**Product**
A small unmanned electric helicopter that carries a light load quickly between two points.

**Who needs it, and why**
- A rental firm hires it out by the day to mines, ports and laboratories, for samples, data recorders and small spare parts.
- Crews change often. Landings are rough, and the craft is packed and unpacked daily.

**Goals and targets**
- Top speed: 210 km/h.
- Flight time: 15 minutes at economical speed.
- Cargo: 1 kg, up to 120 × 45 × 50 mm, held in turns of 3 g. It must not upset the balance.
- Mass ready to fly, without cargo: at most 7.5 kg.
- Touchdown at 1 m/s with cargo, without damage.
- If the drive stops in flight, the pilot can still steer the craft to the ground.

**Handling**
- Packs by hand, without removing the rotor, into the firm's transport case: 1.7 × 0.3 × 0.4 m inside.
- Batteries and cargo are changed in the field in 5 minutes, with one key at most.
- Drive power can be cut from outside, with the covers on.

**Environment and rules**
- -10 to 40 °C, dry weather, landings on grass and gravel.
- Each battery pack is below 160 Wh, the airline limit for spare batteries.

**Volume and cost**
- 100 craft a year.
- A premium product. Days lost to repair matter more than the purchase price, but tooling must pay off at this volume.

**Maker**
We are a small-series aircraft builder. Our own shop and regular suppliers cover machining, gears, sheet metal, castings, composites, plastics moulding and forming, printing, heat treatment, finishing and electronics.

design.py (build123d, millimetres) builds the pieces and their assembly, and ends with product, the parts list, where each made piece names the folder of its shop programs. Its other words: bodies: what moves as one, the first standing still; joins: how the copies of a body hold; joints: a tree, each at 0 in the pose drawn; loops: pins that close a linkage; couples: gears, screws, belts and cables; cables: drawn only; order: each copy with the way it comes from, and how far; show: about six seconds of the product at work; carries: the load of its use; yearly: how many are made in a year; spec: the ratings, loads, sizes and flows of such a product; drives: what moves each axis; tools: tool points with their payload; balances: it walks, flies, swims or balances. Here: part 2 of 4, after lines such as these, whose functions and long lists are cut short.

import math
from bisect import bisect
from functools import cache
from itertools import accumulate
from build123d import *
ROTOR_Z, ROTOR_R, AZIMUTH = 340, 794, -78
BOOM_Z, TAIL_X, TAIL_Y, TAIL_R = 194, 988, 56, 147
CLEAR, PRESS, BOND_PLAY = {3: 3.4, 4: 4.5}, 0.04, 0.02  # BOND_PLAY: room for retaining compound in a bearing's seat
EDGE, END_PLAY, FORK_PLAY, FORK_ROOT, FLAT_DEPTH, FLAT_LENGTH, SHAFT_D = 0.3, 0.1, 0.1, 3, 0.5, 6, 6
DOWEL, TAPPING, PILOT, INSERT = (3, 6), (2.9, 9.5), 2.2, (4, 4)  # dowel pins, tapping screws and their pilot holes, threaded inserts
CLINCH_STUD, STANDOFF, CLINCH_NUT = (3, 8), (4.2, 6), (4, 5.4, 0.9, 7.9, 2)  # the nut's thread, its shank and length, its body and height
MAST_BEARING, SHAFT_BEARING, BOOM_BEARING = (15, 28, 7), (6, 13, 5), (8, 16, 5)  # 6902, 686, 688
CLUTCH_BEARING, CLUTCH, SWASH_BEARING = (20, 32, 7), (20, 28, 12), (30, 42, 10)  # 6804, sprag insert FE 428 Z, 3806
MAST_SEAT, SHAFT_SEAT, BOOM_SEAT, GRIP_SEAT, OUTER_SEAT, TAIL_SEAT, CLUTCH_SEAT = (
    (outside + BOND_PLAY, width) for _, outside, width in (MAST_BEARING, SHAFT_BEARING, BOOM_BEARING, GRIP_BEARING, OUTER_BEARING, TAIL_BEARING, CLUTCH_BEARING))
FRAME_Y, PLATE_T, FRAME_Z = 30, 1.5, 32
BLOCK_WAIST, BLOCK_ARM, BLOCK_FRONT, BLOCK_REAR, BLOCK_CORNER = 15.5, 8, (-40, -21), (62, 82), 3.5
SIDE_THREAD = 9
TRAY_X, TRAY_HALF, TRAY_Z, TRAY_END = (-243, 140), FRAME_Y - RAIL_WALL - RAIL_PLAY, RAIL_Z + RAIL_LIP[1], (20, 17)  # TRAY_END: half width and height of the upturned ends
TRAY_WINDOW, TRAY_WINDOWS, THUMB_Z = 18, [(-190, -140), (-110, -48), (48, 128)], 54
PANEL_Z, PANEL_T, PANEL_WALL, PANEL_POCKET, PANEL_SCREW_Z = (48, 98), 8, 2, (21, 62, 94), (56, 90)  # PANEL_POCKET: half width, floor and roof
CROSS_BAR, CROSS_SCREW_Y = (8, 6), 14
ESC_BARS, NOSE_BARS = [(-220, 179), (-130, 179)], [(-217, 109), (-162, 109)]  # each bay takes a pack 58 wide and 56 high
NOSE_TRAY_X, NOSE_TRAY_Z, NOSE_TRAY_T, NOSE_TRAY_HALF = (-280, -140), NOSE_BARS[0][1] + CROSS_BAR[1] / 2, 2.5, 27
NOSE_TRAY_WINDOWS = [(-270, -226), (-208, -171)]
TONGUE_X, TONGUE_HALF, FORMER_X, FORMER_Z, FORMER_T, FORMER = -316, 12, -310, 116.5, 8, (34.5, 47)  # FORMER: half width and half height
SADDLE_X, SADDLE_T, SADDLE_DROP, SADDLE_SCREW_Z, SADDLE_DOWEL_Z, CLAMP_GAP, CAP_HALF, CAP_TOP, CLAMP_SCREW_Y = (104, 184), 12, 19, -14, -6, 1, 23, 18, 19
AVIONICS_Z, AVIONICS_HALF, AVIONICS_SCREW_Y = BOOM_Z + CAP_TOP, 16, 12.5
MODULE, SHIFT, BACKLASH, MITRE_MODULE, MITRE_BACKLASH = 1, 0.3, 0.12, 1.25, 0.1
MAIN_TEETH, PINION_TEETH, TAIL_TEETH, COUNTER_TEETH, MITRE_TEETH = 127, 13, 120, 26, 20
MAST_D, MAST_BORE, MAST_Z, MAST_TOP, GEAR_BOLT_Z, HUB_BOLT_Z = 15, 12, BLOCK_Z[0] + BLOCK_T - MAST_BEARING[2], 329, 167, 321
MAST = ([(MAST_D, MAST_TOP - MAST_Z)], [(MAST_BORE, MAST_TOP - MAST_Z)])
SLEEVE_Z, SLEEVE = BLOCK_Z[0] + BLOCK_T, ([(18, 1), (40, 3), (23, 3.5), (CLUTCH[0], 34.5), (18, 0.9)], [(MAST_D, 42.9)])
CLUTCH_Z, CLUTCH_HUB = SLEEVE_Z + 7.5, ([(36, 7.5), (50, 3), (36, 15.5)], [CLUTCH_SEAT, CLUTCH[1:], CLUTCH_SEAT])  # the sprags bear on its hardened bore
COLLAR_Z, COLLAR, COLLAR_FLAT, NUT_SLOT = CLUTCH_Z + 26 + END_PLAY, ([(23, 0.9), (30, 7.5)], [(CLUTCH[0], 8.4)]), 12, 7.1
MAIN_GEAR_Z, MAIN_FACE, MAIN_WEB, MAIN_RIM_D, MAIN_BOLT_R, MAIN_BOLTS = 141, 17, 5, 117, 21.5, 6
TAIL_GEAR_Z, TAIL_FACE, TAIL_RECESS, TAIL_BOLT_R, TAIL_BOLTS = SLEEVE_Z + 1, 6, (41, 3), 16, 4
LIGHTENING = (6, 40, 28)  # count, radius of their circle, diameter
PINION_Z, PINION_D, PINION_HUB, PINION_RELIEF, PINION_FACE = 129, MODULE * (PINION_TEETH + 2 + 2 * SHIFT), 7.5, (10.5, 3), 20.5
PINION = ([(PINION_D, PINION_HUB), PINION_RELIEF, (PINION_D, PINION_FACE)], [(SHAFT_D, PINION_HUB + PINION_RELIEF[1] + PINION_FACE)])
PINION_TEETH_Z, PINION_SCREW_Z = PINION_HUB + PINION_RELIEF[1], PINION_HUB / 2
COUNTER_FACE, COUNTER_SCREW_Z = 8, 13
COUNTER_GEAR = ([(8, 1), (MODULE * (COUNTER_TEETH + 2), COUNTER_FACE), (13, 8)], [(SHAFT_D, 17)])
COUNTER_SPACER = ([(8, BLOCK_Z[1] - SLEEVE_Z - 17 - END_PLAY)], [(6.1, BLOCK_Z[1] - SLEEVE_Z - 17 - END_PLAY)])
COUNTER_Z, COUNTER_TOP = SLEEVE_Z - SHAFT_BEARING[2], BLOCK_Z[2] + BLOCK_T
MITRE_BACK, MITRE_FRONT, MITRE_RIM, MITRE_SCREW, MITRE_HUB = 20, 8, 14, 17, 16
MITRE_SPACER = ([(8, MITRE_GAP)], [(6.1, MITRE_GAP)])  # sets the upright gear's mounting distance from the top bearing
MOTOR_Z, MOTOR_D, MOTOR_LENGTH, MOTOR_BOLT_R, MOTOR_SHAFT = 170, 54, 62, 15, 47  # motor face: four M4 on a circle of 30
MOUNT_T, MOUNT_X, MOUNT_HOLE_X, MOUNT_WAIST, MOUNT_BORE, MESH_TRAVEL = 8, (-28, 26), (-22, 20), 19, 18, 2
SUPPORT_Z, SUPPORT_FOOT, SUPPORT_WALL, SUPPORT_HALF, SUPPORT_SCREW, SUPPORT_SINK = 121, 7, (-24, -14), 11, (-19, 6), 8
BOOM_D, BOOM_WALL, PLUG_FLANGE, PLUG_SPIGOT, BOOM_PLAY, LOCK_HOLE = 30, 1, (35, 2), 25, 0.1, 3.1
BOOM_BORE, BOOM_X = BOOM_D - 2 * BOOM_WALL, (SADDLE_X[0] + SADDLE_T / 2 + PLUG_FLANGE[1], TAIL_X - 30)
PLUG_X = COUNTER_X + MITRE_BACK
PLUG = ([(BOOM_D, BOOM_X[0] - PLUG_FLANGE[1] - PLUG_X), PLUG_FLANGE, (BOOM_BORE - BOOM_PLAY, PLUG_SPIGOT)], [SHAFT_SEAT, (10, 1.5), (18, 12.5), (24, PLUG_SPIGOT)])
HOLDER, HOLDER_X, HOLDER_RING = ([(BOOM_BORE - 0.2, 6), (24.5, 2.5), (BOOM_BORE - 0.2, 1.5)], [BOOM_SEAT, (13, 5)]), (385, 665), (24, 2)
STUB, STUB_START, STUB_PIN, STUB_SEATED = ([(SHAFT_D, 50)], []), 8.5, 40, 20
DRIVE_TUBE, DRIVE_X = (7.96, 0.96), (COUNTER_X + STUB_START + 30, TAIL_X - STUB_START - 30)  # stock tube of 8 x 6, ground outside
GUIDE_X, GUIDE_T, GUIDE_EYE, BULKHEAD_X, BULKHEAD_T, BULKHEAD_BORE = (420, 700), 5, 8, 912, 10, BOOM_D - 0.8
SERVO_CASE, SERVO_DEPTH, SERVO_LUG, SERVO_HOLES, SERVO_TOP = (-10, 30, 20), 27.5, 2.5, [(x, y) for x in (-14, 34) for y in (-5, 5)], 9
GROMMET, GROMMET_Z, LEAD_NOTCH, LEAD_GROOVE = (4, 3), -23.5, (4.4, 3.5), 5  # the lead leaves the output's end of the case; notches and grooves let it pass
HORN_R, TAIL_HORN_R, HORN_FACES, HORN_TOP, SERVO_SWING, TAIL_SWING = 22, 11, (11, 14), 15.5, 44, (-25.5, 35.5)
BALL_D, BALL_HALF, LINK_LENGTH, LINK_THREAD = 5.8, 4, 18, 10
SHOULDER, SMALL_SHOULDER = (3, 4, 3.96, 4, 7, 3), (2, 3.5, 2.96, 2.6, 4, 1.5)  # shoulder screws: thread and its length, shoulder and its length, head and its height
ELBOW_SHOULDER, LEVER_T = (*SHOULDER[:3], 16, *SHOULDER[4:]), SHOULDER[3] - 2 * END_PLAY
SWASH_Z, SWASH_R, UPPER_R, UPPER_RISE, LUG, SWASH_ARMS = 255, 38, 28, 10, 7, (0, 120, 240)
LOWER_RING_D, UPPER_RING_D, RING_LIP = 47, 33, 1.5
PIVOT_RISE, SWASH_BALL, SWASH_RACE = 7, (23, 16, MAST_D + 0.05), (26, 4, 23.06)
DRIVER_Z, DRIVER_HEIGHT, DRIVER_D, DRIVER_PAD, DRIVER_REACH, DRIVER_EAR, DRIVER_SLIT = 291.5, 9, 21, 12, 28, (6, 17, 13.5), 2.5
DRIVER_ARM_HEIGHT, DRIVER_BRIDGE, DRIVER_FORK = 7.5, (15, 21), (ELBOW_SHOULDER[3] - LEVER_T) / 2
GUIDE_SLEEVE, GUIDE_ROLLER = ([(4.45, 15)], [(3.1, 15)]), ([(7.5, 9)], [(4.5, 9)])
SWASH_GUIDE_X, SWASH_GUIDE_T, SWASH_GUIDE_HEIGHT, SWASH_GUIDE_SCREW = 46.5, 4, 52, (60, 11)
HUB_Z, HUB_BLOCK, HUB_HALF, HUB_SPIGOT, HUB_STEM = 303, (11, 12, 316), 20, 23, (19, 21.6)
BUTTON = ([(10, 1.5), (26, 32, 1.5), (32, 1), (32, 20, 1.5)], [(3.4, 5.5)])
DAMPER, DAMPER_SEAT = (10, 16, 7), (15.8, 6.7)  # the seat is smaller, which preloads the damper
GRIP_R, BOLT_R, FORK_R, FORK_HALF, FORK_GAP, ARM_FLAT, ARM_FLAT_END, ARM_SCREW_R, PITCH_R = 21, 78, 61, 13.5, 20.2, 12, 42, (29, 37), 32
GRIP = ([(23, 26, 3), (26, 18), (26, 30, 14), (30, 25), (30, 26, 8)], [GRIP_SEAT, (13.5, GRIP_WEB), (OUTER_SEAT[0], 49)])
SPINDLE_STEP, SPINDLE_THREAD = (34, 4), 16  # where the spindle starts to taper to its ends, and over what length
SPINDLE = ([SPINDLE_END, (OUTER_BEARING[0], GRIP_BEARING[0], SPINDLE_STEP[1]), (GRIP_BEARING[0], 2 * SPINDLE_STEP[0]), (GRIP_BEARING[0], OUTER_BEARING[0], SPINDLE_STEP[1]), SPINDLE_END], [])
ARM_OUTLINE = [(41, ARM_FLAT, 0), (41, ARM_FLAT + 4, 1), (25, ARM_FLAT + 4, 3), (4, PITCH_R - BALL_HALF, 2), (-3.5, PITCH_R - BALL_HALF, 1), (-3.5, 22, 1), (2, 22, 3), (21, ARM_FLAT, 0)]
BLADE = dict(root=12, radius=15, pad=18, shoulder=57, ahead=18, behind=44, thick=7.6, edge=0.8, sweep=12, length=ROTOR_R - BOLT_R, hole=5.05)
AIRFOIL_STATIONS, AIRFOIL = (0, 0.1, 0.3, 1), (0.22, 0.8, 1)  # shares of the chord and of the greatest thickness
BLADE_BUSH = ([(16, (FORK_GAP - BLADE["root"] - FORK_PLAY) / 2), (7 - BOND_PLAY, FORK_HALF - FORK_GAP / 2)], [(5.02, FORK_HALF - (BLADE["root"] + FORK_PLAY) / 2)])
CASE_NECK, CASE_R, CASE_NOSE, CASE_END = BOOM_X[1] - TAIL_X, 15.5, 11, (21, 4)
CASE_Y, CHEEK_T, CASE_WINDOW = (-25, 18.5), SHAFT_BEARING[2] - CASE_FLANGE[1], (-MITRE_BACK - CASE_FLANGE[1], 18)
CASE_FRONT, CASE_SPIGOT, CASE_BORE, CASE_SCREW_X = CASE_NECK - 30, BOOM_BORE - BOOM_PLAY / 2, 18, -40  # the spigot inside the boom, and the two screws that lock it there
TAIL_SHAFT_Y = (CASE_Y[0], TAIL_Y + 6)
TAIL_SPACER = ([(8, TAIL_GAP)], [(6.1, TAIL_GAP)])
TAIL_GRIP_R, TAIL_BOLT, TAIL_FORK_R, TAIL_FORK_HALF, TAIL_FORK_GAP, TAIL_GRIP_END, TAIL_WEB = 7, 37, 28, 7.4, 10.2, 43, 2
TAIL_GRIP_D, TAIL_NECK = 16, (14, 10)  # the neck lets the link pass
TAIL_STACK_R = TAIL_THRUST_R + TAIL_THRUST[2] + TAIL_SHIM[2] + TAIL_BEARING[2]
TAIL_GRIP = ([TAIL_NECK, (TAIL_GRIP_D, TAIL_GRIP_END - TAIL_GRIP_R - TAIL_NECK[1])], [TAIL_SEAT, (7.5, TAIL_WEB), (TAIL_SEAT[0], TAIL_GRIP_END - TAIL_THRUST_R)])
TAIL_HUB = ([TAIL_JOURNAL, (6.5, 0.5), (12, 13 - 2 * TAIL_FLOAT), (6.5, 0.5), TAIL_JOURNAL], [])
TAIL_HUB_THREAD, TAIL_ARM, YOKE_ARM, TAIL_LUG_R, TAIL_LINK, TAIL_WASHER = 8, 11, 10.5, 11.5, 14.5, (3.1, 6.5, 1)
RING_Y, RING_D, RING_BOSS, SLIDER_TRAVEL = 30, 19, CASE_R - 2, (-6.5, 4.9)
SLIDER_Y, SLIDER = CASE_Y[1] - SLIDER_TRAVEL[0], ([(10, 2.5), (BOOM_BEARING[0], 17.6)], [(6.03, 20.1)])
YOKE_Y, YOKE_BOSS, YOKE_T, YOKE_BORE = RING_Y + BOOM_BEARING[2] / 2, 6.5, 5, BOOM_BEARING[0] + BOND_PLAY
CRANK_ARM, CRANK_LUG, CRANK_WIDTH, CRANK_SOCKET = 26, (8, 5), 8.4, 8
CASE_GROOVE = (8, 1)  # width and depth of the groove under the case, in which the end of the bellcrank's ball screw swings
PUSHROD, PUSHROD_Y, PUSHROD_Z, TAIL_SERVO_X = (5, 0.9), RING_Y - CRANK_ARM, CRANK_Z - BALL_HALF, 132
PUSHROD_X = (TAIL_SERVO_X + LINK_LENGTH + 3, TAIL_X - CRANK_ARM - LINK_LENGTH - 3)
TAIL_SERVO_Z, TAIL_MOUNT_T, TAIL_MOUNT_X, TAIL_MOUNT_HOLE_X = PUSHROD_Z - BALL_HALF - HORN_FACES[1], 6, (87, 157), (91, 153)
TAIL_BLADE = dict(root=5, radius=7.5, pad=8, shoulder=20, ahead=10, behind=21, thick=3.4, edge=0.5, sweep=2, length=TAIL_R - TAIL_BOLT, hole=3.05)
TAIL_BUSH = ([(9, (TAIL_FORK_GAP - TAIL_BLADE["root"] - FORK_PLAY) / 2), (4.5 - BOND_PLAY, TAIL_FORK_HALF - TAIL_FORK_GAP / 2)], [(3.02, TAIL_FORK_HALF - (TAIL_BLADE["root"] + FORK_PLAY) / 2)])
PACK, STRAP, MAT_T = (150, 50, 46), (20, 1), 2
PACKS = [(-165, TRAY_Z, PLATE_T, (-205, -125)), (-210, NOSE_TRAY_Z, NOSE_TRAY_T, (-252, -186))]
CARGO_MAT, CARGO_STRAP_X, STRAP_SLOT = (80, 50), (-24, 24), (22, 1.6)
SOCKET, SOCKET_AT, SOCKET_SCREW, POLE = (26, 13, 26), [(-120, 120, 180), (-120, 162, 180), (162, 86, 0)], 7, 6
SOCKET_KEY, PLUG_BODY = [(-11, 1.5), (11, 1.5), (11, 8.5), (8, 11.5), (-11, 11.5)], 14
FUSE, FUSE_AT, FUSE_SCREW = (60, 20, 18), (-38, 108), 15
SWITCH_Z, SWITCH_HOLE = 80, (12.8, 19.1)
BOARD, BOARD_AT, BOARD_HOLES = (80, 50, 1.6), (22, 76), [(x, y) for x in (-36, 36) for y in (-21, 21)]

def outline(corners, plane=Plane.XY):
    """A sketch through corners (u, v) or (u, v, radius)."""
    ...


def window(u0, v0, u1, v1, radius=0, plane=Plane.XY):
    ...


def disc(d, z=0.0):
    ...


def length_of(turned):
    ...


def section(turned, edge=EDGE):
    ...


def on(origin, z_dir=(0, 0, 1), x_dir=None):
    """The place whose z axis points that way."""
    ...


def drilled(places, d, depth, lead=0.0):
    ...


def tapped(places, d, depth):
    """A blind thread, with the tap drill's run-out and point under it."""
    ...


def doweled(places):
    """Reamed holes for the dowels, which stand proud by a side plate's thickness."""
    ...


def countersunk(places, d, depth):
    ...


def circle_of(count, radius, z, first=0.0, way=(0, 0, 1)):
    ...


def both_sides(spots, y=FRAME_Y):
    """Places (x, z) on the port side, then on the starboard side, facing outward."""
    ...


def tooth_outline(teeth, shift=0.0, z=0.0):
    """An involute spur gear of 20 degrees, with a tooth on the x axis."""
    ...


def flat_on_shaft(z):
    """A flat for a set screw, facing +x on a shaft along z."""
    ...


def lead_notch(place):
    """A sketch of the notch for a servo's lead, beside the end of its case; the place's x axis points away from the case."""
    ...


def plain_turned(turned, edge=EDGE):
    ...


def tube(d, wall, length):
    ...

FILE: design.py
def tray_plan():
    """The battery tray from above, between its bends, with its windows and the slots of four straps."""
    (front, back), end = TRAY_X, TRAY_END[0]
    side = [(front + 2 * PLATE_T, end), (front + 6, end), (front + 14, TRAY_HALF, 4), (back - 14, TRAY_HALF, 4), (back - 6, end), (back - 2 * PLATE_T, end)]
    with BuildSketch() as plan:
        add(outline(side + [(c[0], -c[1], *c[2:]) for c in side[::-1]]))
        add([window(a, -TRAY_WINDOW, b, TRAY_WINDOW, 8) for a, b in TRAY_WINDOWS], mode=Mode.SUBTRACT)
        with Locations(*((x, side * (PACK[1] + STRAP[1]) / 2) for x in PACKS[0][3] + CARGO_STRAP_X for side in (-1, 1))):
            SlotCenterToCenter(*STRAP_SLOT, mode=Mode.SUBTRACT)
    return plan.sketch


def make_battery_tray():
    """One flight pack lies at its front, and the cargo on the deck under the mast; both are strapped on while the tray is out."""
    t, (half, height) = PLATE_T, TRAY_END
    with BuildPart() as piece:
        extrude(tray_plan(), t)
        for x, inward in zip(TRAY_X, (1, -1)):
            with BuildSketch(Plane.XZ):
                add(window(x, 0, x + inward * 5 * t, 2 * height, 2 * t))
                add(window(x + inward * t, t, x + inward * 6 * t, 2 * height, t), mode=Mode.SUBTRACT)
                add(window(x, 0, x + inward * 2 * t, height), mode=Mode.INTERSECT)
            extrude(amount=half, both=True)
        drilled([on((TRAY_X[1], 0, THUMB_Z - TRAY_Z), (1, 0, 0))], CLINCH_NUT[1], t)
    return piece.part


def make_rear_panel():
    """Stands in the outlet and faces aft, with the control switch and the tray's thumb screw; x = 0 is the face that stops the tray."""
    half, floor, roof = PANEL_POCKET
    with BuildPart() as piece:
        extrude(window(-FRAME_Y, PANEL_Z[0], FRAME_Y, PANEL_Z[1], 1, Plane.YZ), PANEL_T)
        extrude(window(-half, floor, half, roof, 3, Plane.YZ), PANEL_T - PANEL_WALL, mode=Mode.SUBTRACT)
        with BuildSketch(Plane.YZ):
            with Locations((0, SWITCH_Z)):
                RectangleRounded(*SWITCH_HOLE, 1.05)
        extrude(amount=PANEL_T, mode=Mode.SUBTRACT)
        drilled([on((PANEL_T, 0, THUMB_Z), (1, 0, 0))], CLEAR[4], PANEL_T)
        drilled(both_sides([(PANEL_T / 2, z) for z in PANEL_SCREW_Z]), PILOT, FRAME_Y - half)
    return piece.part


def make_nose_tray():
    """Its pointed tongue holds the canopy's nose."""
    side = [(NOSE_TRAY_X[1], NOSE_TRAY_HALF, 8), (NOSE_TRAY_X[0], NOSE_TRAY_HALF, 6), (NOSE_TRAY_X[0], TONGUE_HALF, 6), (FORMER_X - 1, TONGUE_HALF, 3), (TONGUE_X, TONGUE_HALF - 4, 3)]
    with BuildPart() as piece:
        with BuildSketch():
            add(outline(side + [(x, -y, r) for x, y, r in side[::-1]]))
            add([window(a, -TRAY_WINDOW, b, TRAY_WINDOW, 8) for a, b in NOSE_TRAY_WINDOWS], mode=Mode.SUBTRACT)
        extrude(amount=NOSE_TRAY_T)
        countersunk([on((x, way * CROSS_SCREW_Y, NOSE_TRAY_T)) for x, _ in NOSE_BARS for way in (-1, 1)], 3, NOSE_TRAY_T)
    return piece.part


def make_avionics_tray():
    """Carries the satellite receiver, and ties the two boom clamps together; it lies between the heads of their screws."""
    with BuildPart() as piece:
        with BuildSketch():
            add(window(SADDLE_X[0] - SADDLE_T / 2, -AVIONICS_HALF, SADDLE_X[1] + SADDLE_T / 2, AVIONICS_HALF, 3))
            with Locations((SADDLE_X[0], 0), *((x, way * AVIONICS_SCREW_Y) for x in SADDLE_X for way in (-1, 1))):
                Circle(CLEAR[3] / 2, mode=Mode.SUBTRACT)
        extrude(amount=PLATE_T)
    return piece.part


def make_boom_saddle():
    """x runs across the frame, y up, z along the boom."""
    with BuildPart() as piece:
        with BuildSketch():
            add(window(-FRAME_Y, -SADDLE_DROP, FRAME_Y, -CLAMP_GAP / 2))
            Circle(BOOM_D / 2, mode=Mode.SUBTRACT)
        extrude(amount=SADDLE_T / 2, both=True)
        tapped([on((side * FRAME_Y, SADDLE_SCREW_Z, 0), (side, 0, 0)) for side in (-1, 1)], 3, SIDE_THREAD)
        doweled([on((side * FRAME_Y, SADDLE_DOWEL_Z, 0), (side, 0, 0)) for side in (-1, 1)])
        tapped([on((side * CLAMP_SCREW_Y, -CLAMP_GAP / 2, 0), (0, 1, 0)) for side in (-1, 1)], 3, 8)
    return piece.part


def make_boom_cap():
    with BuildPart() as piece:
        with BuildSketch():
            add(window(-CAP_HALF, CLAMP_GAP / 2, CAP_HALF, CAP_TOP))
            Circle(BOOM_D / 2, mode=Mode.SUBTRACT)
        extrude(amount=SADDLE_T / 2, both=True)
        drilled([on((side * CLAMP_SCREW_Y, CAP_TOP, 0), (0, 1, 0)) for side in (-1, 1)], CLEAR[3], CAP_TOP)
        drilled([on((0, CAP_TOP, 0), (0, 1, 0))], LOCK_HOLE, CAP_TOP)
        tapped([on((side * AVIONICS_SCREW_Y, CAP_TOP, 0), (0, 1, 0)) for side in (-1, 1)], 3, 5.5)
    return piece.part


def make_tail_servo_mount():
    x, y = TAIL_SERVO_X, PUSHROD_Y - TAIL_HORN_R
    with BuildPart() as piece:
        with BuildSketch():
            add(window(TAIL_MOUNT_X[0], -FRAME_Y, TAIL_MOUNT_X[1], FRAME_Y, 1))
            add([window(x - SERVO_CASE[1] - 0.5, y - 10.5, x - SERVO_CASE[0] + 0.5, y + 10.5, 1.6), window(x - 35, y + 16, x + 15, FRAME_Y - 5, 4)], mode=Mode.SUBTRACT)
            add(lead_notch(Pos(x - SERVO_CASE[0], y)), mode=Mode.SUBTRACT)
        extrude(amount=TAIL_MOUNT_T)
        tapped(both_sides([(u, TAIL_MOUNT_T / 2) for u in TAIL_MOUNT_HOLE_X]), 3, SIDE_THREAD)
        drilled([on((x - u, y - v, TAIL_MOUNT_T)) for u, v in SERVO_HOLES], 3, TAIL_MOUNT_T)
    return piece.part


def make_motor_mount():
    side = [(MOUNT_X[0], FRAME_Y, 1), (-16, FRAME_Y, 1), (-14, MOUNT_WAIST, 6), (12, MOUNT_WAIST, 6), (14, FRAME_Y, 1), (MOUNT_X[1], FRAME_Y, 1)]
    with BuildPart() as piece:
        extrude(outline(side + [(x, -y, r) for x, y, r in side[::-1]]), MOUNT_T)
        drilled([on((0, 0, MOUNT_T))], MOUNT_BORE, MOUNT_T)
        countersunk(circle_of(4, MOTOR_BOLT_R, 0, 45, (0, 0, -1)), 4, MOUNT_T)
        drilled([on((SUPPORT_SCREW[0], way * SUPPORT_SCREW[1], MOUNT_T)) for way in (-1, 1)], 3, MOUNT_T)
        tapped(both_sides([(x, MOUNT_T / 2) for x in MOUNT_HOLE_X]), 3, SIDE_THREAD)
    return piece.part


def make_pinion_support():
    height = MOTOR_Z - MOUNT_T - SUPPORT_Z
    screws = [on((SUPPORT_SCREW[0], way * SUPPORT_SCREW[1], 0), (0, 0, -1)) for way in (-1, 1)]
    with BuildPart() as piece:
        extrude(window(SUPPORT_WALL[0], -SUPPORT_HALF, 10, SUPPORT_HALF, 3), SUPPORT_FOOT)
        extrude(window(SUPPORT_WALL[0], -SUPPORT_HALF, SUPPORT_WALL[1], SUPPORT_HALF, 3), height)
        drilled([on((0, 0, SUPPORT_FOOT))], *SHAFT_SEAT, EDGE)
        drilled([on((0, 0, SUPPORT_FOOT))], 10, SUPPORT_FOOT)
        drilled(screws, CLEAR[3], height)
        drilled(screws, 6, SUPPORT_SINK)
    return piece.part


# ---- Transmission
def cross_hole(z, d=4):
    drilled([on((20, 0, z), (1, 0, 0))], d, 40)


def make_mast():
    with BuildPart() as piece:
        revolve(section(MAST), Axis.Z)
        for z in GEAR_BOLT_Z, HUB_BOLT_Z:
            cross_hole(z - MAST_Z, 4.1)
    return piece.part


def make_clutch_sleeve():
    """Bolted to the mast: the clutch's race, and the hub of the tail wheel, so that the rotor drives the tail in autorotation."""
    with BuildPart() as piece:
        revolve(section(SLEEVE), Axis.Z)
        drilled(circle_of(TAIL_BOLTS, TAIL_BOLT_R, 4), 3, 4)
        cross_hole(GEAR_BOLT_Z - SLEEVE_Z, 4.1)
    return piece.part


def make_clutch_hub():
    with BuildPart() as piece:
        revolve(section(CLUTCH_HUB), Axis.Z)
        drilled(circle_of(MAIN_BOLTS, MAIN_BOLT_R, 11), 3, 5)
    return piece.part


def make_mast_collar():
    """The cross bolt's head lies on a flat; a slot on the other side holds its nut against turning."""
    with BuildPart() as piece:
        revolve(section(COLLAR), Axis.Z)
        extrude(window(COLLAR_FLAT, -20, 20, 20), length_of(COLLAR), mode=Mode.SUBTRACT)
        extrude(window(-20, -NUT_SLOT / 2, -COLLAR_FLAT, NUT_SLOT / 2), length_of(COLLAR), mode=Mode.SUBTRACT)
        cross_hole(GEAR_BOLT_Z - COLLAR_Z, 4.1)
    return piece.part


def make_main_gear():
    recess = (MAIN_FACE - MAIN_WEB) / 2
    with BuildPart() as piece:
        extrude(tooth_outline(MAIN_TEETH, -SHIFT), MAIN_FACE, dir=(0, 0, 1))
        drilled([on((0, 0, MAIN_FACE)), on((0, 0, 0), (0, 0, -1))], MAIN_RIM_D, recess)
        drilled([on((0, 0, MAIN_FACE))], CLUTCH_HUB[0][2][0], MAIN_FACE)
        drilled(circle_of(MAIN_BOLTS, MAIN_BOLT_R, MAIN_FACE), CLEAR[3], MAIN_FACE)
        drilled(circle_of(*LIGHTENING[:2], MAIN_FACE, 30), LIGHTENING[2], MAIN_FACE)
    return piece.part


def make_tail_wheel():
    with BuildPart() as piece:
        extrude(tooth_outline(TAIL_TEETH), TAIL_FACE, dir=(0, 0, 1))
        drilled([on((0, 0, 0), (0, 0, -1))], *TAIL_RECESS)
        drilled([on((0, 0, TAIL_FACE))], SLEEVE[0][2][0] + END_PLAY, TAIL_FACE)
        countersunk(circle_of(TAIL_BOLTS, TAIL_BOLT_R, TAIL_FACE), 3, TAIL_FACE)
        drilled(circle_of(*LIGHTENING[:2], TAIL_FACE, 30), LIGHTENING[2], TAIL_FACE)
    return piece.part


def hubbed_gear(turned, teeth, shift, start, face, screw_z, screw):
    with BuildPart() as piece:
        revolve(section(turned), Axis.Z)
        with BuildSketch(Plane.XY.offset(start)):
            Circle(MODULE * teeth)
            add(tooth_outline(teeth, shift), mode=Mode.SUBTRACT)
        extrude(amount=face, mode=Mode.SUBTRACT)
        drilled([on((8, 0, screw_z), (1, 0, 0))], screw, 8)
    return piece.part


def make_pinion():
    return hubbed_gear(PINION, PINION_TEETH, SHIFT, PINION_TEETH_Z, PINION_FACE, PINION_SCREW_Z, 4)


def make_counter_gear():
    return hubbed_gear(COUNTER_GEAR, COUNTER_TEETH, 0, 1, COUNTER_FACE, COUNTER_SCREW_Z, 3)


def make_counter_spacer():
    return plain_turned(COUNTER_SPACER)


def make_mitre_spacer():
    return plain_turned(MITRE_SPACER)


COUNTERSHAFT, COUNTER_FLATS = ([(SHAFT_D, COUNTER_TOP - COUNTER_Z)], []), (SLEEVE_Z + COUNTER_SCREW_Z - COUNTER_Z, BOOM_Z + MITRE_SCREW - COUNTER_Z)
TAIL_SHAFT, TAIL_FLATS = ([(SHAFT_D, TAIL_SHAFT_Y[1] - TAIL_SHAFT_Y[0])], []), (-MITRE_SCREW - TAIL_SHAFT_Y[0], TAIL_Y - TAIL_SHAFT_Y[0])


def shaft(turned, flats):
    with BuildPart() as piece:
        revolve(section(turned), Axis.Z)
        for z in flats:
            flat_on_shaft(z)
    return piece.part


def make_countershaft():
    return shaft(COUNTERSHAFT, COUNTER_FLATS)


def make_tail_shaft():
    return shaft(TAIL_SHAFT, TAIL_FLATS)


def make_drive_stub():
    with BuildPart() as piece:
        add(shaft(STUB, [MITRE_SCREW - STUB_START]))
        cross_hole(STUB_PIN, 2)
    return piece.part


def make_boom_plug():
    """y is up; a screw through the clamp's cap keeps the boom from turning and creeping."""
    with BuildPart() as piece:
        revolve(section(PLUG), Axis.Z)
        drilled([on((0, BOOM_D / 2, SADDLE_X[0] - PLUG_X), (0, 1, 0))], 3, BOOM_D / 2)
    return piece.part


def make_bearing_holder():
    return plain_turned(HOLDER)


def make_pushrod():
    return tube(*PUSHROD, PUSHROD_X[1] - PUSHROD_X[0])


def make_rod_guide():
    eye = (PUSHROD_Y, PUSHROD_Z - BOOM_Z)
    with BuildPart() as piece:
        with BuildSketch() as plan:
            Circle(BOOM_D / 2 + 2)
            with Locations(eye):
                Circle(GUIDE_EYE / 2 + 2.2)
            make_hull(plan.edges())
            Circle(BOOM_D / 2 + 0.15, mode=Mode.SUBTRACT)
        extrude(amount=GUIDE_T)
        drilled([on((*eye, GUIDE_T))], GUIDE_EYE, GUIDE_T, 1.2)
    return piece.part


# ---- Swashplate
def make_lower_ring():
    _, outside, width = SWASH_BEARING
    seat = SWASH_R - BALL_HALF
    with BuildPart() as piece:
        extrude(disc(LOWER_RING_D, -width / 2 - RING_LIP), width + RING_LIP)
        with BuildSketch(Plane.XY.offset(-LUG / 2)) as arms:
            Circle(LOWER_RING_D / 2)
            with PolarLocations(seat / 2, len(SWASH_ARMS)):
                Rectangle(seat, LUG)
            fillet(arms.vertices().filter_by(lambda v: 1 < math.hypot(v.X, v.Y) < seat - 1), 4)
        extrude(amount=LUG)
        drilled([on((0, 0, width / 2))], outside + BOND_PLAY, width, EDGE)
        drilled([on((0, 0, width / 2))], outside - 4, 2 * width)
        tapped([Rot(0, 0, turn) * on((seat, 0, 0), (1, 0, 0)) for turn in SWASH_ARMS], 3, 8)
    return piece.part


def make_upper_ring():
    bore, _, width = SWASH_BEARING
    seat, driver_seat, top = UPPER_R - BALL_HALF, DRIVER_REACH - BALL_HALF, UPPER_RISE + LUG / 2
    with BuildPart() as piece:
        extrude(disc(bore - BOND_PLAY, -width / 2), width)
        extrude(disc(UPPER_RING_D, width / 2), top - width / 2)
        with BuildSketch(Plane.XY.offset(top - LUG)) as lugs:
            Circle(UPPER_RING_D / 2)
            Rectangle(LUG, 2 * seat)
            add(window(0, -LUG / 2, driver_seat, LUG / 2))
            fillet(lugs.vertices().filter_by(lambda v: abs(math.hypot(v.X, v.Y) - UPPER_RING_D / 2) < 0.01 and abs(v.Y) > 1), 2.6)
        extrude(amount=LUG)
        drilled([on((0, 0, -width / 2), (0, 0, -1))], SWASH_RACE[0] + BOND_PLAY, width / 2 + PIVOT_RISE + SWASH_RACE[1], EDGE)
        drilled([on((0, 0, top))], SWASH_BALL[0] + 1, top)
        tapped([on((0, way * seat, UPPER_RISE), (0, way, 0)) for way in (-1, 1)] + [on((driver_seat, 0, UPPER_RISE), (1, 0, 0))], 3, 7)
    return piece.part


def make_swash_ball():
    """Bronze, bored to slide on the mast; it tilts 24 degrees before its edge reaches the race."""
    sphere, width, bore = SWASH_BALL
    with BuildPart() as piece:
        Sphere(sphere / 2)
        Cylinder(sphere, width, mode=Mode.INTERSECT)
        Cylinder(bore / 2, width, mode=Mode.SUBTRACT)
    return piece.part


def make_swash_race():
    """One of two halves, which meet at the ball's equator, z = 0."""
    outside, width, sphere = SWASH_RACE
    with BuildPart() as piece:
        extrude(disc(outside), width)
        Sphere(sphere / 2, mode=Mode.SUBTRACT)
    return piece.part


def make_guide_sleeve():
    return plain_turned(GUIDE_SLEEVE, 0.2)


def make_guide_roller():
    return plain_turned(GUIDE_ROLLER)


def make_swash_guide():
    x, y = SWASH_GUIDE_SCREW[0] - SWASH_GUIDE_X, SWASH_GUIDE_SCREW[1]
    slot, foot = GUIDE_ROLLER[0][0][0] + 0.3, x + 3.5
    with BuildPart() as piece:
        extrude(outline([(-BLOCK_WAIST, 0), (BLOCK_WAIST, 0), (BLOCK_WAIST, 4), (7.5, SWASH_GUIDE_HEIGHT, 4), (-7.5, SWASH_GUIDE_HEIGHT, 4), (-BLOCK_WAIST, 4)], Plane.YZ), SWASH_GUIDE_T)
        with BuildSketch():
            with Locations((foot / 2, y), (foot / 2, -y)):
                Rectangle(foot, 2 * (BLOCK_WAIST - y))
        extrude(amount=4)
        extrude(window(-slot / 2, 1.2, slot / 2, SWASH_GUIDE_HEIGHT - 3, 2, Plane.YZ), SWASH_GUIDE_T, mode=Mode.SUBTRACT)
        drilled([on((x, way * y, 4)) for way in (-1, 1)], CLEAR[3], 4)
    return piece.part


def make_driver_collar():
    half, reach, screw = DRIVER_EAR
    with BuildPart() as piece:
        with BuildSketch():
            Circle(DRIVER_D / 2)
            add([window(-4.5, -DRIVER_PAD, 4.5, DRIVER_PAD), window(-reach, -half, 0, half)])
            Circle(MAST_D / 2, mode=Mode.SUBTRACT)
            add(window(-reach, -DRIVER_SLIT / 2, 0, DRIVER_SLIT / 2), mode=Mode.SUBTRACT)
        extrude(amount=DRIVER_HEIGHT / 2, both=True)
        drilled(both_sides([(0, 0)], DRIVER_PAD), 3, DRIVER_PAD)
        drilled([on((-screw, half, 0), (0, 1, 0))], CLEAR[3], half)
        drilled([on((-screw, -half, 0), (0, -1, 0))], 3, half)
    return piece.part


def lever(length, width, thickness, holes):
    with BuildPart() as piece:
        with BuildSketch():
            SlotCenterPoint((length / 2, 0), (0, 0), width)
        extrude(amount=thickness)
        for x, d in zip((0, length), holes):
            drilled([on((x, 0, thickness))], d, thickness)
    return piece.part


def make_driver_arm():
    """A horseshoe that turns on a pivot each side of the collar, about y, and ends in a fork for the link."""
    leg, ear, (inner, outer), end = DRIVER_PAD + END_PLAY, DRIVER_FORK, DRIVER_BRIDGE, DRIVER_ARM_HEIGHT / 2
    side = [(inner, leg, 3.2), (-end, leg), (-end, leg + LEVER_T), (inner, leg + LEVER_T, 3), (outer + 2, ear + LEVER_T, 3.2), (DRIVER_REACH + end, ear + LEVER_T),
            (DRIVER_REACH + end, ear), (outer, ear, 2.6)]
    with BuildPart() as piece:
        extrude(outline(side + [(c[0], -c[1], *c[2:]) for c in side[::-1]]), end, both=True)
        drilled([on((0, 2 * leg, 0), (0, 1, 0))], 4, 4 * leg)
        drilled([on((DRIVER_REACH, ear + LEVER_T, 0), (0, 1, 0))], 4, LEVER_T)
        drilled([on((DRIVER_REACH, -ear - LEVER_T, 0), (0, -1, 0))], 3, LEVER_T)
    return piece.part


# ---- Main head
def make_hub():
    """x runs along the spindle, which lies at z = 0."""
    half_x, half_y, block = HUB_BLOCK
    bottom, block = HUB_Z - ROTOR_Z, block - ROTOR_Z
    ends = [on((way * HUB_HALF, 0, 0), (way, 0, 0)) for way in (-1, 1)]
    with BuildPart() as piece:
        extrude(outline([(-half_y, block), (half_y, block), (half_y, half_y, 5), (-half_y, half_y, 5)], Plane.YZ), half_x, both=True)
        with BuildSketch(Plane.YZ):
            Circle(HUB_SPIGOT / 2)
        extrude(amount=HUB_HALF, both=True)
        revolve(outline([(0, bottom), (HUB_STEM[0] / 2, bottom), (HUB_STEM[1] / 2, block), (0, block)], Plane.XZ), Axis.Z)
        drilled([on((0, 0, bottom), (0, 0, -1))], MAST_D, MAST_TOP - HUB_Z + 0.5, EDGE)
        drilled(ends, *DAMPER_SEAT, EDGE)
        drilled(ends[:1], DAMPER[0] + 1, 2 * HUB_HALF)
        cross_hole(HUB_BOLT_Z - ROTOR_Z, 4.1)
        drilled([on((0, 0, half_y))], 3, half_y)
    return piece.part


def make_head_button():
    with BuildPart() as piece:
        revolve(section(BUTTON, 0), Axis.Z)
        countersunk([on((0, 0, length_of(BUTTON)))], 3, length_of(BUTTON))
    return piece.part


def make_spindle():
    with BuildPart() as piece:
        revolve(section(SPINDLE), Axis.Z)
        tapped([on((0, 0, 0), (0, 0, -1)), on((0, 0, length_of(SPINDLE)))], 6, SPINDLE_THREAD)
    return piece.part


def fork(start, end, gap, half, plane):
    """Cuts the slot, a little wider than the bearings' bore so that the cheeks are solid, and the two flats for the bolt, which lies along the plane's x."""
    for a, b, first in (-gap / 2, gap / 2, start), (half, 2 * half, start + FORK_ROOT), (-2 * half, -half, start + FORK_ROOT):
        extrude(window(a, first, b, end, 0, plane), 2 * half, both=True, mode=Mode.SUBTRACT)

def make_grip():
    """z runs outward, x up, y to the leading edge."""
    with BuildPart() as piece:
        revolve(section(GRIP), Axis.Z)
        fork(FORK_R - GRIP_R, length_of(GRIP), FORK_GAP, FORK_HALF, Plane.XZ)
        extrude(window(-10, ARM_FLAT, 10, 20), ARM_FLAT_END - GRIP_R, mode=Mode.SUBTRACT)
        drilled([on((0, ARM_FLAT, r - GRIP_R), (0, 1, 0)) for r in ARM_SCREW_R], 3, ARM_FLAT)
        cross_hole(BOLT_R - GRIP_R, BLADE_BUSH[0][1][0] + BOND_PLAY)
    return piece.part


def make_pitch_arm():
    with BuildPart() as piece:
        extrude(outline(ARM_OUTLINE), LUG / 2, both=True)
        drilled([on((r, ARM_FLAT + 4, 0), (0, 1, 0)) for r in ARM_SCREW_R], CLEAR[3], 4)
        drilled([on((0, PITCH_R - BALL_HALF, 0), (0, 1, 0))], 3, 8)
    return piece.part


def blade_section(x, ahead, behind, heights):
    """A symmetric section at x, of three arcs a side; heights are half thicknesses from the leading edge, at +y, to the trailing edge."""
    edges, ends = [], []
    for way in 1, -1:
        nose, cheek, crest, tail = (Vector(x, ahead - (ahead + behind) * s, way * h) for s, h in zip(AIRFOIL_STATIONS, heights))
        if heights[0] == heights[-1]:
            edges += [Edge.make_line(*pair) for pair in ((crest, cheek), (cheek, nose), (crest, tail))]
        else:
            front = Edge.make_tangent_arc(crest, (0, 1, 0), cheek)
            edges += [front, Edge.make_tangent_arc(cheek, front % 1, nose), Edge.make_tangent_arc(crest, (0, -1, 0), tail)]
        ends.append((nose, tail))
    return Wire([Edge.make_line(ends[1][0], ends[0][0]), *edges[1::-1], edges[2], Edge.make_line(ends[0][1], ends[1][1]), edges[5], *edges[3:5]])


def blade(root, radius, pad, shoulder, ahead, behind, thick, edge, sweep, length, hole):
    """x runs outward from the bolt, y to the leading edge."""
    heights = [h * thick / 2 for h in AIRFOIL] + [edge / 2]
    sections = [blade_section(x, radius, radius, [root / 2] * len(heights)) for x in (-radius - 1, pad)]
    airfoil = blade_section(shoulder, ahead, behind, heights)
    with BuildPart() as piece:
        add(Solid.make_loft([*sections, airfoil], ruled=True))
        extrude(Face(airfoil), length - shoulder + 1, dir=(1, 0, 0))
        with BuildSketch():
            add(outline([(0, -behind - 1), (length, -behind - 1), (length - sweep, ahead + 1), (0, ahead + 1)]))
            Circle(radius - 0.2)
        extrude(amount=root, both=True, mode=Mode.INTERSECT)
        drilled([on((0, 0, root / 2))], hole, root)
    return piece.part


def make_main_blade():
    """A stock carbon blade of the 700 class: root 12 thick, bushed for a bolt of 5."""
    return blade(**BLADE)


def make_blade_bush():
    return plain_turned(BLADE_BUSH)


# ---- Tail unit
def make_tail_case():
    """The tail shaft lies on the y axis; the spigot, toward -x, goes into the boom up to its shoulder."""
    boom_end = [on((CASE_FRONT, 0, 0), (-1, 0, 0))]
    lug_x = -CRANK_ARM
    with BuildPart() as piece:
        extrude(outline([(CASE_NECK, -CASE_R), (CASE_WINDOW[0], -CASE_R, 6), (5, -CASE_NOSE, 12), (CASE_END[0], -CASE_END[1], 2), (CASE_END[0], CASE_END[1], 2), (5, CASE_NOSE, 12),
                         (CASE_WINDOW[0], CASE_R, 6), (CASE_NECK, CASE_R)], Plane.XZ.offset(-CASE_Y[1])), CASE_Y[1] - CASE_Y[0])
        with BuildSketch(Plane.YZ.offset(CASE_FRONT)):
            Circle(CASE_SPIGOT / 2)
        extrude(amount=CASE_NECK - CASE_FRONT)
        chamfer(piece.faces().sort_by(Axis.X)[0].edges(), 2 * EDGE)
        extrude(window(CASE_NECK, CASE_Y[1], lug_x + CRANK_LUG[0] / 2, RING_Y + CRANK_LUG[0] / 2, 0, Plane.XY.offset(-CASE_R)), CRANK_LUG[1])
        extrude(window(CASE_WINDOW[0], CASE_Y[0] + CHEEK_T, CASE_WINDOW[1], CASE_Y[1] - CHEEK_T, 4.2), CASE_R, both=True, mode=Mode.SUBTRACT)
        extrude(window(CASE_NECK, PUSHROD_Y - CASE_GROOVE[0] / 2, CASE_WINDOW[0], PUSHROD_Y + CASE_GROOVE[0] / 2, 0, Plane.XY.offset(-CASE_R)), CASE_GROOVE[1], mode=Mode.SUBTRACT)
        drilled(boom_end, CASE_BORE, CASE_NECK - CASE_FRONT + 3)
        drilled(boom_end, SHAFT_SEAT[0], CASE_WINDOW[0] - CASE_FRONT)
        drilled(both_sides([(CASE_SCREW_X, 0)], BOOM_D / 2), 3, BOOM_D / 2)
        drilled([on((0, CASE_Y[0], 0), (0, -1, 0))], SHAFT_SEAT[0], CASE_Y[1] - CASE_Y[0])
        drilled([on((lug_x, RING_Y, -CASE_R), (0, 0, -1))], 3, CRANK_LUG[1])
        drilled([on((CASE_END[0], -MITRE_SCREW + 0.2, 0), (1, 0, 0))], 4, 10)  # the key's way to the gear's set screw
    return piece.part


def make_tail_spacer():
    return plain_turned(TAIL_SPACER)


def make_tail_hub():
    with BuildPart() as piece:
        revolve(section(TAIL_HUB, 0.2), Axis.Z)
        tapped([on((0, 0, 0), (0, 0, -1)), on((0, 0, length_of(TAIL_HUB)))], 3, TAIL_HUB_THREAD)
        drilled([on((0, 8, TAIL_STACK_R), (0, 1, 0))], SHAFT_D, 16)
        drilled([on((8, 0, TAIL_STACK_R), (1, 0, 0))], 3, 8)
    return piece.part


def make_tail_grip():
    """z runs outward, x to the leading edge, y along the bolt."""
    length, lug = TAIL_GRIP_END - TAIL_GRIP_R, TAIL_LUG_R - TAIL_GRIP_R
    with BuildPart() as piece:
        revolve(section(TAIL_GRIP), Axis.Z)
        with BuildSketch():
            Circle(TAIL_NECK[0] / 2)
            add(outline([(3, -6), (TAIL_ARM + 3, -2, 2), (TAIL_ARM + 3, 2, 2), (3, 6)]))
            Circle(TAIL_NECK[0] / 2 - 1, mode=Mode.SUBTRACT)
        extrude(amount=lug)
        fork(TAIL_FORK_R - TAIL_GRIP_R, length, TAIL_FORK_GAP, TAIL_FORK_HALF, Plane.YZ)
        drilled([on((TAIL_ARM, 0, lug))], 2, lug)
        drilled([on((0, TAIL_GRIP_D, TAIL_BOLT - TAIL_GRIP_R), (0, 1, 0))], TAIL_BUSH[0][1][0] + BOND_PLAY, 2 * TAIL_GRIP_D)
    return piece.part


def make_tail_bush():
    return plain_turned(TAIL_BUSH, 0.2)


def make_tail_blade():
    """A stock carbon tail blade: root 5 thick, bushed for a bolt of 3."""
    return blade(**TAIL_BLADE)


def make_slider():
    return plain_turned(SLIDER)


def make_pitch_ring():
    """Its bearing lies from z = 0; the ball hangs at +y."""
    _, outside, width = BOOM_BEARING
    with BuildPart() as piece:
        with BuildSketch(Plane.XY.offset(-0.5)):
            Circle(RING_D / 2)
            add(outline([(-7, 6), (7, 6), (3, RING_BOSS), (-3, RING_BOSS)]))
        extrude(amount=width + 1.5)
        drilled([on((0, 0, -0.5), (0, 0, -1))], BOOM_SEAT[0], width + 0.5, EDGE)
        drilled([on((0, 0, width + 1))], outside - 3, width)
        drilled([on((0, RING_BOSS, width / 2), (0, 1, 0))], 3, RING_BOSS)
    return piece.part


def make_yoke():
    arm = [(YOKE_ARM - 3, -TAIL_LUG_R), (YOKE_ARM + 3, -TAIL_LUG_R), (YOKE_ARM + 3, -4.5, 2), (4.5, 4.5, 6)]
    with BuildPart() as piece:
        extrude(disc(10.5), YOKE_BOSS)
        extrude(outline(arm + [(-c[0], -c[1], *c[2:]) for c in arm], Plane.XY.offset(YOKE_BOSS)), YOKE_T)
        drilled([on((0, 0, 0), (0, 0, -1))], YOKE_BORE, YOKE_BOSS + YOKE_T, EDGE)
        tapped([on((way * YOKE_ARM, -way * TAIL_LUG_R, YOKE_BOSS + YOKE_T / 2), (0, -way, 0)) for way in (-1, 1)], 2, 4.2)
    return piece.part


def make_tail_link():
    return lever(math.hypot(TAIL_LINK, TAIL_ARM - YOKE_ARM), 5.6, SMALL_SHOULDER[3] - 2 * END_PLAY, (3, 3))


def make_bellcrank():
    with BuildPart() as piece:
        with BuildSketch() as plan:
            SlotCenterPoint((CRANK_ARM / 2, 0), (0, 0), CRANK_WIDTH)
            SlotCenterPoint((0, -CRANK_ARM / 2), (0, 0), CRANK_WIDTH)
            with Locations((CRANK_ARM, 0)):
                Circle(CRANK_SOCKET / 2 + 1.8)
            fillet([plan.vertices().sort_by_distance(at)[0] for at in ((4, -4, 0), (CRANK_ARM - 4, 4, 0), (CRANK_ARM - 4, -4, 0))], 6)
        extrude(amount=LEVER_T)
        for spot, d in ((0, 0), 4), ((CRANK_ARM, 0), CRANK_SOCKET), ((0, -CRANK_ARM), 3):
            drilled([on((*spot, LEVER_T))], d, LEVER_T)
    return piece.part


def make_servo_board():
    """Shares the control supply among the servos through a fuse each, feeds the avionics and gathers the signals"""
    with BuildPart() as piece:
        with BuildSketch():
            RectangleRounded(*BOARD[:2], 2)
            with Locations(*BOARD_HOLES):
                Circle(1.6, mode=Mode.SUBTRACT)
        extrude(amount=BOARD[2])
    return piece.part


# ---- Bought parts
def hexagon(across_flats, z):
    return Plane.XY.offset(z) * Face(Wire.make_polygon([Vector(across_flats / math.sqrt(3), 0).rotate(Axis.Z, 60 * k) for k in range(6)]))


@cache
def make_screw(standard, d, length):
    """ISO4762, ISO7380 or ISO10642; the head bears at z = 0."""
    tip = [(0, -length), (d * 0.38, -length), (d / 2, -length + d * 0.12)]
    if standard == 4762:
        r, top, key = {3: 2.75, 4: 3.5, 5: 4.25, 6: 5}[d], d, {3: 2.5, 4: 3, 5: 4, 6: 5}[d]
        head = [(d / 2, 0), (r, 0), (r, 0.9 * d), (r - 0.1 * d, d)]
    elif standard == 7380:
        top, key = 0.55 * d, {3: 2, 4: 2.5}[d]
        head = [(d / 2, 0), (0.95 * d, 0), (0.95 * d, 0.08 * d), (0.8 * d, 0.3 * d), (0.45 * d, top)]
    else:
        top, key = 0, {3: 2, 4: 2.5}[d]
        head = [(d / 2, -0.62 * d), (1.12 * d, 0)]
    with BuildPart() as piece:
        revolve(outline([*tip, *head, (0, top)], Plane.XZ), Axis.Z)
        extrude(hexagon(key, top), 0.38 * d, dir=(0, 0, -1), mode=Mode.SUBTRACT)
    return piece.part


def make_blade_bolt(d, length, shank, head, height):
    """Its plain shank, 0.02 under size, reaches through both cheeks of a grip, or both walls of the mast; the head bears at z = 0."""
    with BuildPart() as piece:
        revolve(outline([(0, -length), (d * 0.38, -length), (d / 2, -length + d * 0.12), (d / 2, -shank), (d / 2 - 0.01, -shank), (d / 2 - 0.01, 0), (head / 2, 0), (head / 2, 0.9 * height),
                         (head / 2 - 0.1 * height, height), (0, height)], Plane.XZ), Axis.Z)
        extrude(hexagon({3: 2.5, 4: 3, 5: 4}[d], height), 0.7 * height, dir=(0, 0, -1), mode=Mode.SUBTRACT)
    return piece.part


def make_tapping_screw():
    d, length = TAPPING
    with BuildPart() as piece:
        revolve(outline([(0, -length), (0.3, -length), (d / 2, 2.3 - length), (d / 2, 0), (2.75, 0), (2.75, 1.4), (1.8, 2.4), (0, 2.4)], Plane.XZ), Axis.Z)
        for turn in 0, 90:
            extrude(Rot(0, 0, turn) * window(-1.4, -0.35, 1.4, 0.35, 0, Plane.XY.offset(1.2)), 2, mode=Mode.SUBTRACT)
    return piece.part


def make_thumb_screw():
    with BuildPart() as piece:
        extrude(disc(4, -12), 12)
        extrude(disc(16), 3.5)
    return piece.part


def make_clinch_stud():
    """Its flush head lies at z = 0."""
    with BuildPart() as piece:
        extrude(disc(CLINCH_STUD[0]), CLINCH_STUD[1])
    return piece.part


def make_clinch_nut():
    d, shank, length, body, height = CLINCH_NUT
    with BuildPart() as piece:
        extrude(disc(shank, -length), length)
        extrude(disc(body), height)
        drilled([on((0, 0, height))], d, height + length)
    return piece.part


def make_insert():
    with BuildPart() as piece:
        extrude(disc(INSERT[0], -INSERT[1]), INSERT[1])
        drilled([on((0, 0, 0))], 3, INSERT[1])
    return piece.part


def make_boom():
    """Carbon tube, sold drilled for the tail case's screws."""
    with BuildPart() as piece:
        add(tube(BOOM_D, BOOM_WALL, BOOM_X[1] - BOOM_X[0]))
        cross_hole(TAIL_X + CASE_SCREW_X - BOOM_X[0], LOCK_HOLE)
    return piece.part


def make_drive_tube():
    """Carbon tube, sold cut to length and drilled for the stubs' pins."""
    length = DRIVE_X[1] - DRIVE_X[0]
    with BuildPart() as piece:
        add(tube(*DRIVE_TUBE, length))
        for z in STUB_SEATED / 2, length - STUB_SEATED / 2:
            cross_hole(z, 2)
    return piece.part


def make_set_screw(d, length):
    with BuildPart() as piece:
        revolve(outline([(0, -length), (d * 0.38, -length), (d / 2, -length + d * 0.12), (d / 2, 0), (0, 0)], Plane.XZ), Axis.Z)
        extrude(hexagon(d / 2, 0), 0.38 * d, dir=(0, 0, -1), mode=Mode.SUBTRACT)
    return piece.part


def make_stud(length):
    with BuildPart() as piece:
        extrude(disc(3, -length), length)
    return piece.part


def make_locknut(d):
    flats, body, height = {3: (5.5, 2.4, 4), 4: (7, 3.2, 5), 5: (8, 4.7, 6.2)}[d]
    with BuildPart() as piece:
        extrude(hexagon(flats, 0), body, dir=(0, 0, 1))
        extrude(disc(0.93 * flats), height)
        extrude(disc(d), height, mode=Mode.SUBTRACT)
    return piece.part


def make_ring(bore, outside, width):
    """Washers, shims, dampers and bearings that are drawn in one piece."""
    return tube(outside, (outside - bore) / 2, width)


def make_inner_ring(bore, outside, width):
    return make_ring(bore, bore + 0.32 * (outside - bore), width)


def make_outer_ring(bore, outside, width, flange=None):
    inside = bore + 0.32 * (outside - bore) + 0.4
    return plain_turned(([(outside, width - flange[1]), flange] if flange else [(outside, width)], [(inside, width)]), 0.2)


def make_thrust_cage(bore, outside, width):
    """The loose washer and the ball cage of a thrust bearing."""
    return make_ring(bore + 0.3, outside, width - 1.5)


def make_thrust_washer(bore, outside, width):
    return make_ring(bore, outside - 0.4, 1.5)


def make_o_ring(bore, cord):
    with BuildPart() as piece:
        Torus((bore + cord) / 2, cord / 2)
    return piece.part


def make_dowel(d, length):
    return plain_turned(([(d, length)], []), 0.2)


def make_shoulder_screw(d, thread, shoulder, length, head, height):
    """The shoulder bears at z = 0."""
    with BuildPart() as piece:
        revolve(outline([(0, -thread), (d / 2, -thread), (d / 2, 0), (shoulder / 2, 0), (shoulder / 2, length), (head / 2, length), (head / 2, length + height), (0, length + height)], Plane.XZ), Axis.Z)
        extrude(hexagon(d * 2 / 3, length + height), height * 0.7, dir=(0, 0, -1), mode=Mode.SUBTRACT)
    return piece.part


def make_link_ball():
    with BuildPart() as piece:
        Sphere(BALL_D / 2)
        Cylinder(1.9, 2 * BALL_HALF)
        Cylinder(1.55, 2 * BALL_HALF, mode=Mode.SUBTRACT)
    return piece.part


def make_crank_socket():
    with BuildPart() as piece:
        Cylinder(CRANK_SOCKET / 2 + PRESS, 2.4)
        Sphere(BALL_D / 2 + 0.03, mode=Mode.SUBTRACT)
    return piece.part


def make_link_end():
    """The ball lies at the origin, the rod along x."""
    with BuildPart() as piece:
        Cylinder(4.3, 2.4)
        revolve(outline([(3, 0), (3, 1.1), (4.6, 1.1), (10, 2.6), (LINK_LENGTH, 2.6), (LINK_LENGTH, 0)]), Axis.X)
        Sphere(BALL_D / 2 + 0.03, mode=Mode.SUBTRACT)
        drilled([on((LINK_LENGTH, 0, 0), (1, 0, 0))], 3, LINK_THREAD)
    return piece.part


def make_driver_link():
    """The ball lies at the origin, the long eye on x, about y."""
    length, half = DRIVER_Z - SWASH_Z - UPPER_RISE, DRIVER_FORK - END_PLAY
    with BuildPart() as piece:
        extrude(outline([(3, -1.1), (7, -1.1), (length, -3), (length, 3), (7, 1.1), (3, 1.1)], Plane.XZ), half, both=True)
        extrude(outline([(3, -2), (length - 4, -half), (length, -half), (length, half), (length - 4, half), (3, 2)]), half, both=True, mode=Mode.INTERSECT)
        Cylinder(4.3, 2.4)
        with Locations(on((length, 0, 0), (0, 1, 0))):
            Cylinder(3.5, 2 * half)
            Cylinder(2.01, 2 * half, mode=Mode.SUBTRACT)
        Sphere(BALL_D / 2 + 0.03, mode=Mode.SUBTRACT)
    return piece.part


def make_mitre_gear():
    """The cones' apex lies at the origin, a tooth and the set screw toward +x."""
    cone, pitch_r, heel = math.pi / 4, MITRE_MODULE * MITRE_TEETH / 2, MITRE_RIM + 1
    base, slant = math.asin(math.sin(cone) * math.cos(math.radians(20))), pitch_r / math.sin(cone)
    root, tip = cone - math.atan(1.25 * MITRE_MODULE / slant), cone + math.atan(MITRE_MODULE / slant)
    involute = lambda a: math.acos(math.cos(a) / math.cos(base)) / math.sin(base) - math.acos(math.tan(base) / math.tan(a)) if a > base else 0
    half = lambda a: math.pi / (2 * MITRE_TEETH) - MITRE_BACKLASH / pitch_r + involute(cone) - involute(a)
    flank = [root, (base + cone) / 2, (cone + tip) / 2 - 0.01, tip]
    corners = [(math.tan(a), 2 * math.pi * k / MITRE_TEETH + side * half(a)) for k in range(MITRE_TEETH) for side in (-1, 1) for a in flank[::-side]]
    teeth = Solid.make_loft([Wire.make_polygon([(z * r * math.cos(t), z * r * math.sin(t), z) for r, t in corners]) for z in (MITRE_FRONT - 0.5, heel)], ruled=True)
    rim = [(0, MITRE_FRONT), (heel, MITRE_FRONT), (heel, 2 * pitch_r - heel), (2 * pitch_r - MITRE_RIM, MITRE_RIM), (0, MITRE_RIM)]
    with BuildPart() as piece:
        add(teeth)
        revolve(outline(rim, Plane.XZ), Axis.Z, mode=Mode.INTERSECT)
        extrude(disc(MITRE_HUB, MITRE_RIM), MITRE_BACK - MITRE_RIM - 0.5)
        extrude(disc(8, MITRE_RIM), MITRE_BACK - MITRE_RIM)
        drilled([on((0, 0, MITRE_BACK))], SHAFT_D, MITRE_BACK)
        drilled([on((8, 0, MITRE_SCREW), (1, 0, 0))], 3, 8)
    return piece.part


def make_motor_stator():
    with BuildPart() as piece:
        revolve(section(([(MOTOR_D - 4, MOTOR_D, 3), (MOTOR_D, 5), (44, 46)], [(6.1, 54)])), Axis.Z)
        drilled(circle_of(4, MOTOR_BOLT_R, 0, 45, (0, 0, -1)), 4, 8)
    return piece.part


def make_motor_rotor():
    with BuildPart() as piece:
        revolve(outline([(0, -MOTOR_SHAFT), (3, -MOTOR_SHAFT), (3, 54.1), (5, 54.1), (5, 56), (22.5, 56), (22.5, 9), (MOTOR_D / 2, 9), (MOTOR_D / 2, 58), (MOTOR_D / 2 - 4, MOTOR_LENGTH), (0, MOTOR_LENGTH)], Plane.XZ), Axis.Z)
        drilled(circle_of(6, 14, MOTOR_LENGTH), 10, 7)
        flat_on_shaft(PINION_Z + PINION_SCREW_Z - MOTOR_Z)
    return piece.part


def make_servo_case():
    """The output lies on z; the lugs bear at z = 0."""
    front, back, width = SERVO_CASE
    with BuildPart() as piece:
        extrude(window(front, -width / 2, back, width / 2, 2, Plane.XY.offset(-SERVO_DEPTH)), SERVO_DEPTH + SERVO_TOP)
        extrude(window(front - 7.5, -9, back + 7.5, 9, 1), SERVO_LUG)
        extrude(disc(13, SERVO_TOP), 1.2)
        with Locations(on((front, 0, GROMMET_Z), (-1, 0, 0))):
            Cylinder(GROMMET[0] / 2, GROMMET[1], align=(Align.CENTER, Align.CENTER, Align.MIN))
        drilled([on((x, y, SERVO_LUG)) for x, y in SERVO_HOLES], CLEAR[3], SERVO_LUG)
        drilled([on((0, 0, SERVO_TOP + 2))], 6.1, 9)
    return piece.part


def spline():
    """The servos' standard spline of 25 teeth, as high as the horn's arm."""
    teeth = outline([(r * math.cos(math.pi * k / 25), r * math.sin(math.pi * k / 25)) for k, r in enumerate((2.95, 2.65) * 25)], Plane.XY.offset(HORN_FACES[0]))
    return Solid.extrude(teeth.face(), (0, 0, HORN_FACES[1] - HORN_FACES[0]))


def make_servo_output():
    with BuildPart() as piece:
        extrude(disc(6, 2.1), HORN_FACES[0] - 2.1)
        add(spline())
        drilled([on((0, 0, HORN_FACES[1]))], 3, 6)
    return piece.part


def make_servo_horn(reach):
    low, high = HORN_FACES
    with BuildPart() as piece:
        extrude(outline([(0, -4.5), (reach + 3.2, -3, 2.5), (reach + 3.2, 3, 2.5), (0, 4.5)], Plane.XY.offset(low)), high - low)
        extrude(disc(10, low), HORN_TOP - low)
        add(spline(), mode=Mode.SUBTRACT)
        drilled([on((0, 0, HORN_TOP))], 3.2, HORN_TOP)
        drilled([on((reach, 0, high))], 3, high)
    return piece.part


def make_case(length, width, height, radius=3):
    """Packs, radios and pads, standing on z = 0."""
    with BuildPart() as piece:
        extrude(window(-length / 2, -width / 2, length / 2, width / 2, radius), height)
    return piece.part


def make_strap(*half):
    """A hook-and-loop band along z, round the section whose one half has those corners."""
    section = outline([*half, *((-x, y) for x, y in half[::-1])])
    with BuildPart() as piece:
        with BuildSketch():
            add(section)
            offset(amount=STRAP[1])
            add(section, mode=Mode.SUBTRACT)
        extrude(amount=STRAP[0] / 2, both=True)
    return piece.part


def make_motor_controller():
    half = (ESC_BARS[1][0] - ESC_BARS[0][0]) / 2
    with BuildPart() as piece:
        extrude(window(-half - 5, -20, half + 5, 20, 3), 3)
        extrude(window(-half + 6, -25, half - 6, 25, 3), 26)
        with BuildSketch(Plane.XY.offset(26)):
            with GridLocations(0, 6, 1, 8):
                Rectangle(70, 1.6)
        extrude(amount=7)
        drilled([on((u * half, v * CROSS_SCREW_Y, 3)) for u in (-1, 1) for v in (-1, 1)], CLEAR[3], 3)
    return piece.part


def make_power_socket():
    """Lies on z = 0, with its keyed mouth toward +x."""
    length, height, width = SOCKET
    with BuildPart() as piece:
        extrude(window(-length / 2, -width / 2, length / 2, width / 2, 1), height)
        extrude(outline(SOCKET_KEY, Plane.YZ.offset(length / 2)), -9, mode=Mode.SUBTRACT)
        drilled([on((0, way * SOCKET_SCREW, 0), (0, 0, -1)) for way in (-1, 1)], 3, 7)
    return piece.part


def make_power_plug():
    length, height, width = SOCKET
    with BuildPart() as piece:
        extrude(outline([(u + math.copysign(PRESS, u), v) for u, v in SOCKET_KEY], Plane.YZ.offset(length / 2)), -8)
        extrude(window(-width / 2, 0.5, width / 2, height, 1, Plane.YZ.offset(length / 2)), PLUG_BODY)
    return piece.part


def make_arming_plug():
    """The wire that bridges its poles is the loop to pull it by."""
    length, height, _ = SOCKET
    back = length / 2 + PLUG_BODY
    with BuildPart() as piece:
        add(make_power_plug())
        with BuildLine(Plane.XY.offset(height / 2)) as wire:
            FilletPolyline((back, -POLE), (back + 10, -2 * POLE), (back + 26, -POLE), (back + 26, POLE), (back + 10, 2 * POLE), (back, POLE), radius=6)
        with BuildSketch(Plane(wire.line @ 0, z_dir=wire.line % 0)):
            Circle(2.5)
        sweep(path=wire.line)
    return piece.part


def make_fuse():
    with BuildPart() as piece:
        add(make_case(*FUSE))
        drilled([on((way * FUSE_SCREW, 0, 0), (0, 0, -1)) for way in (-1, 1)], 3, 7)
    return piece.part
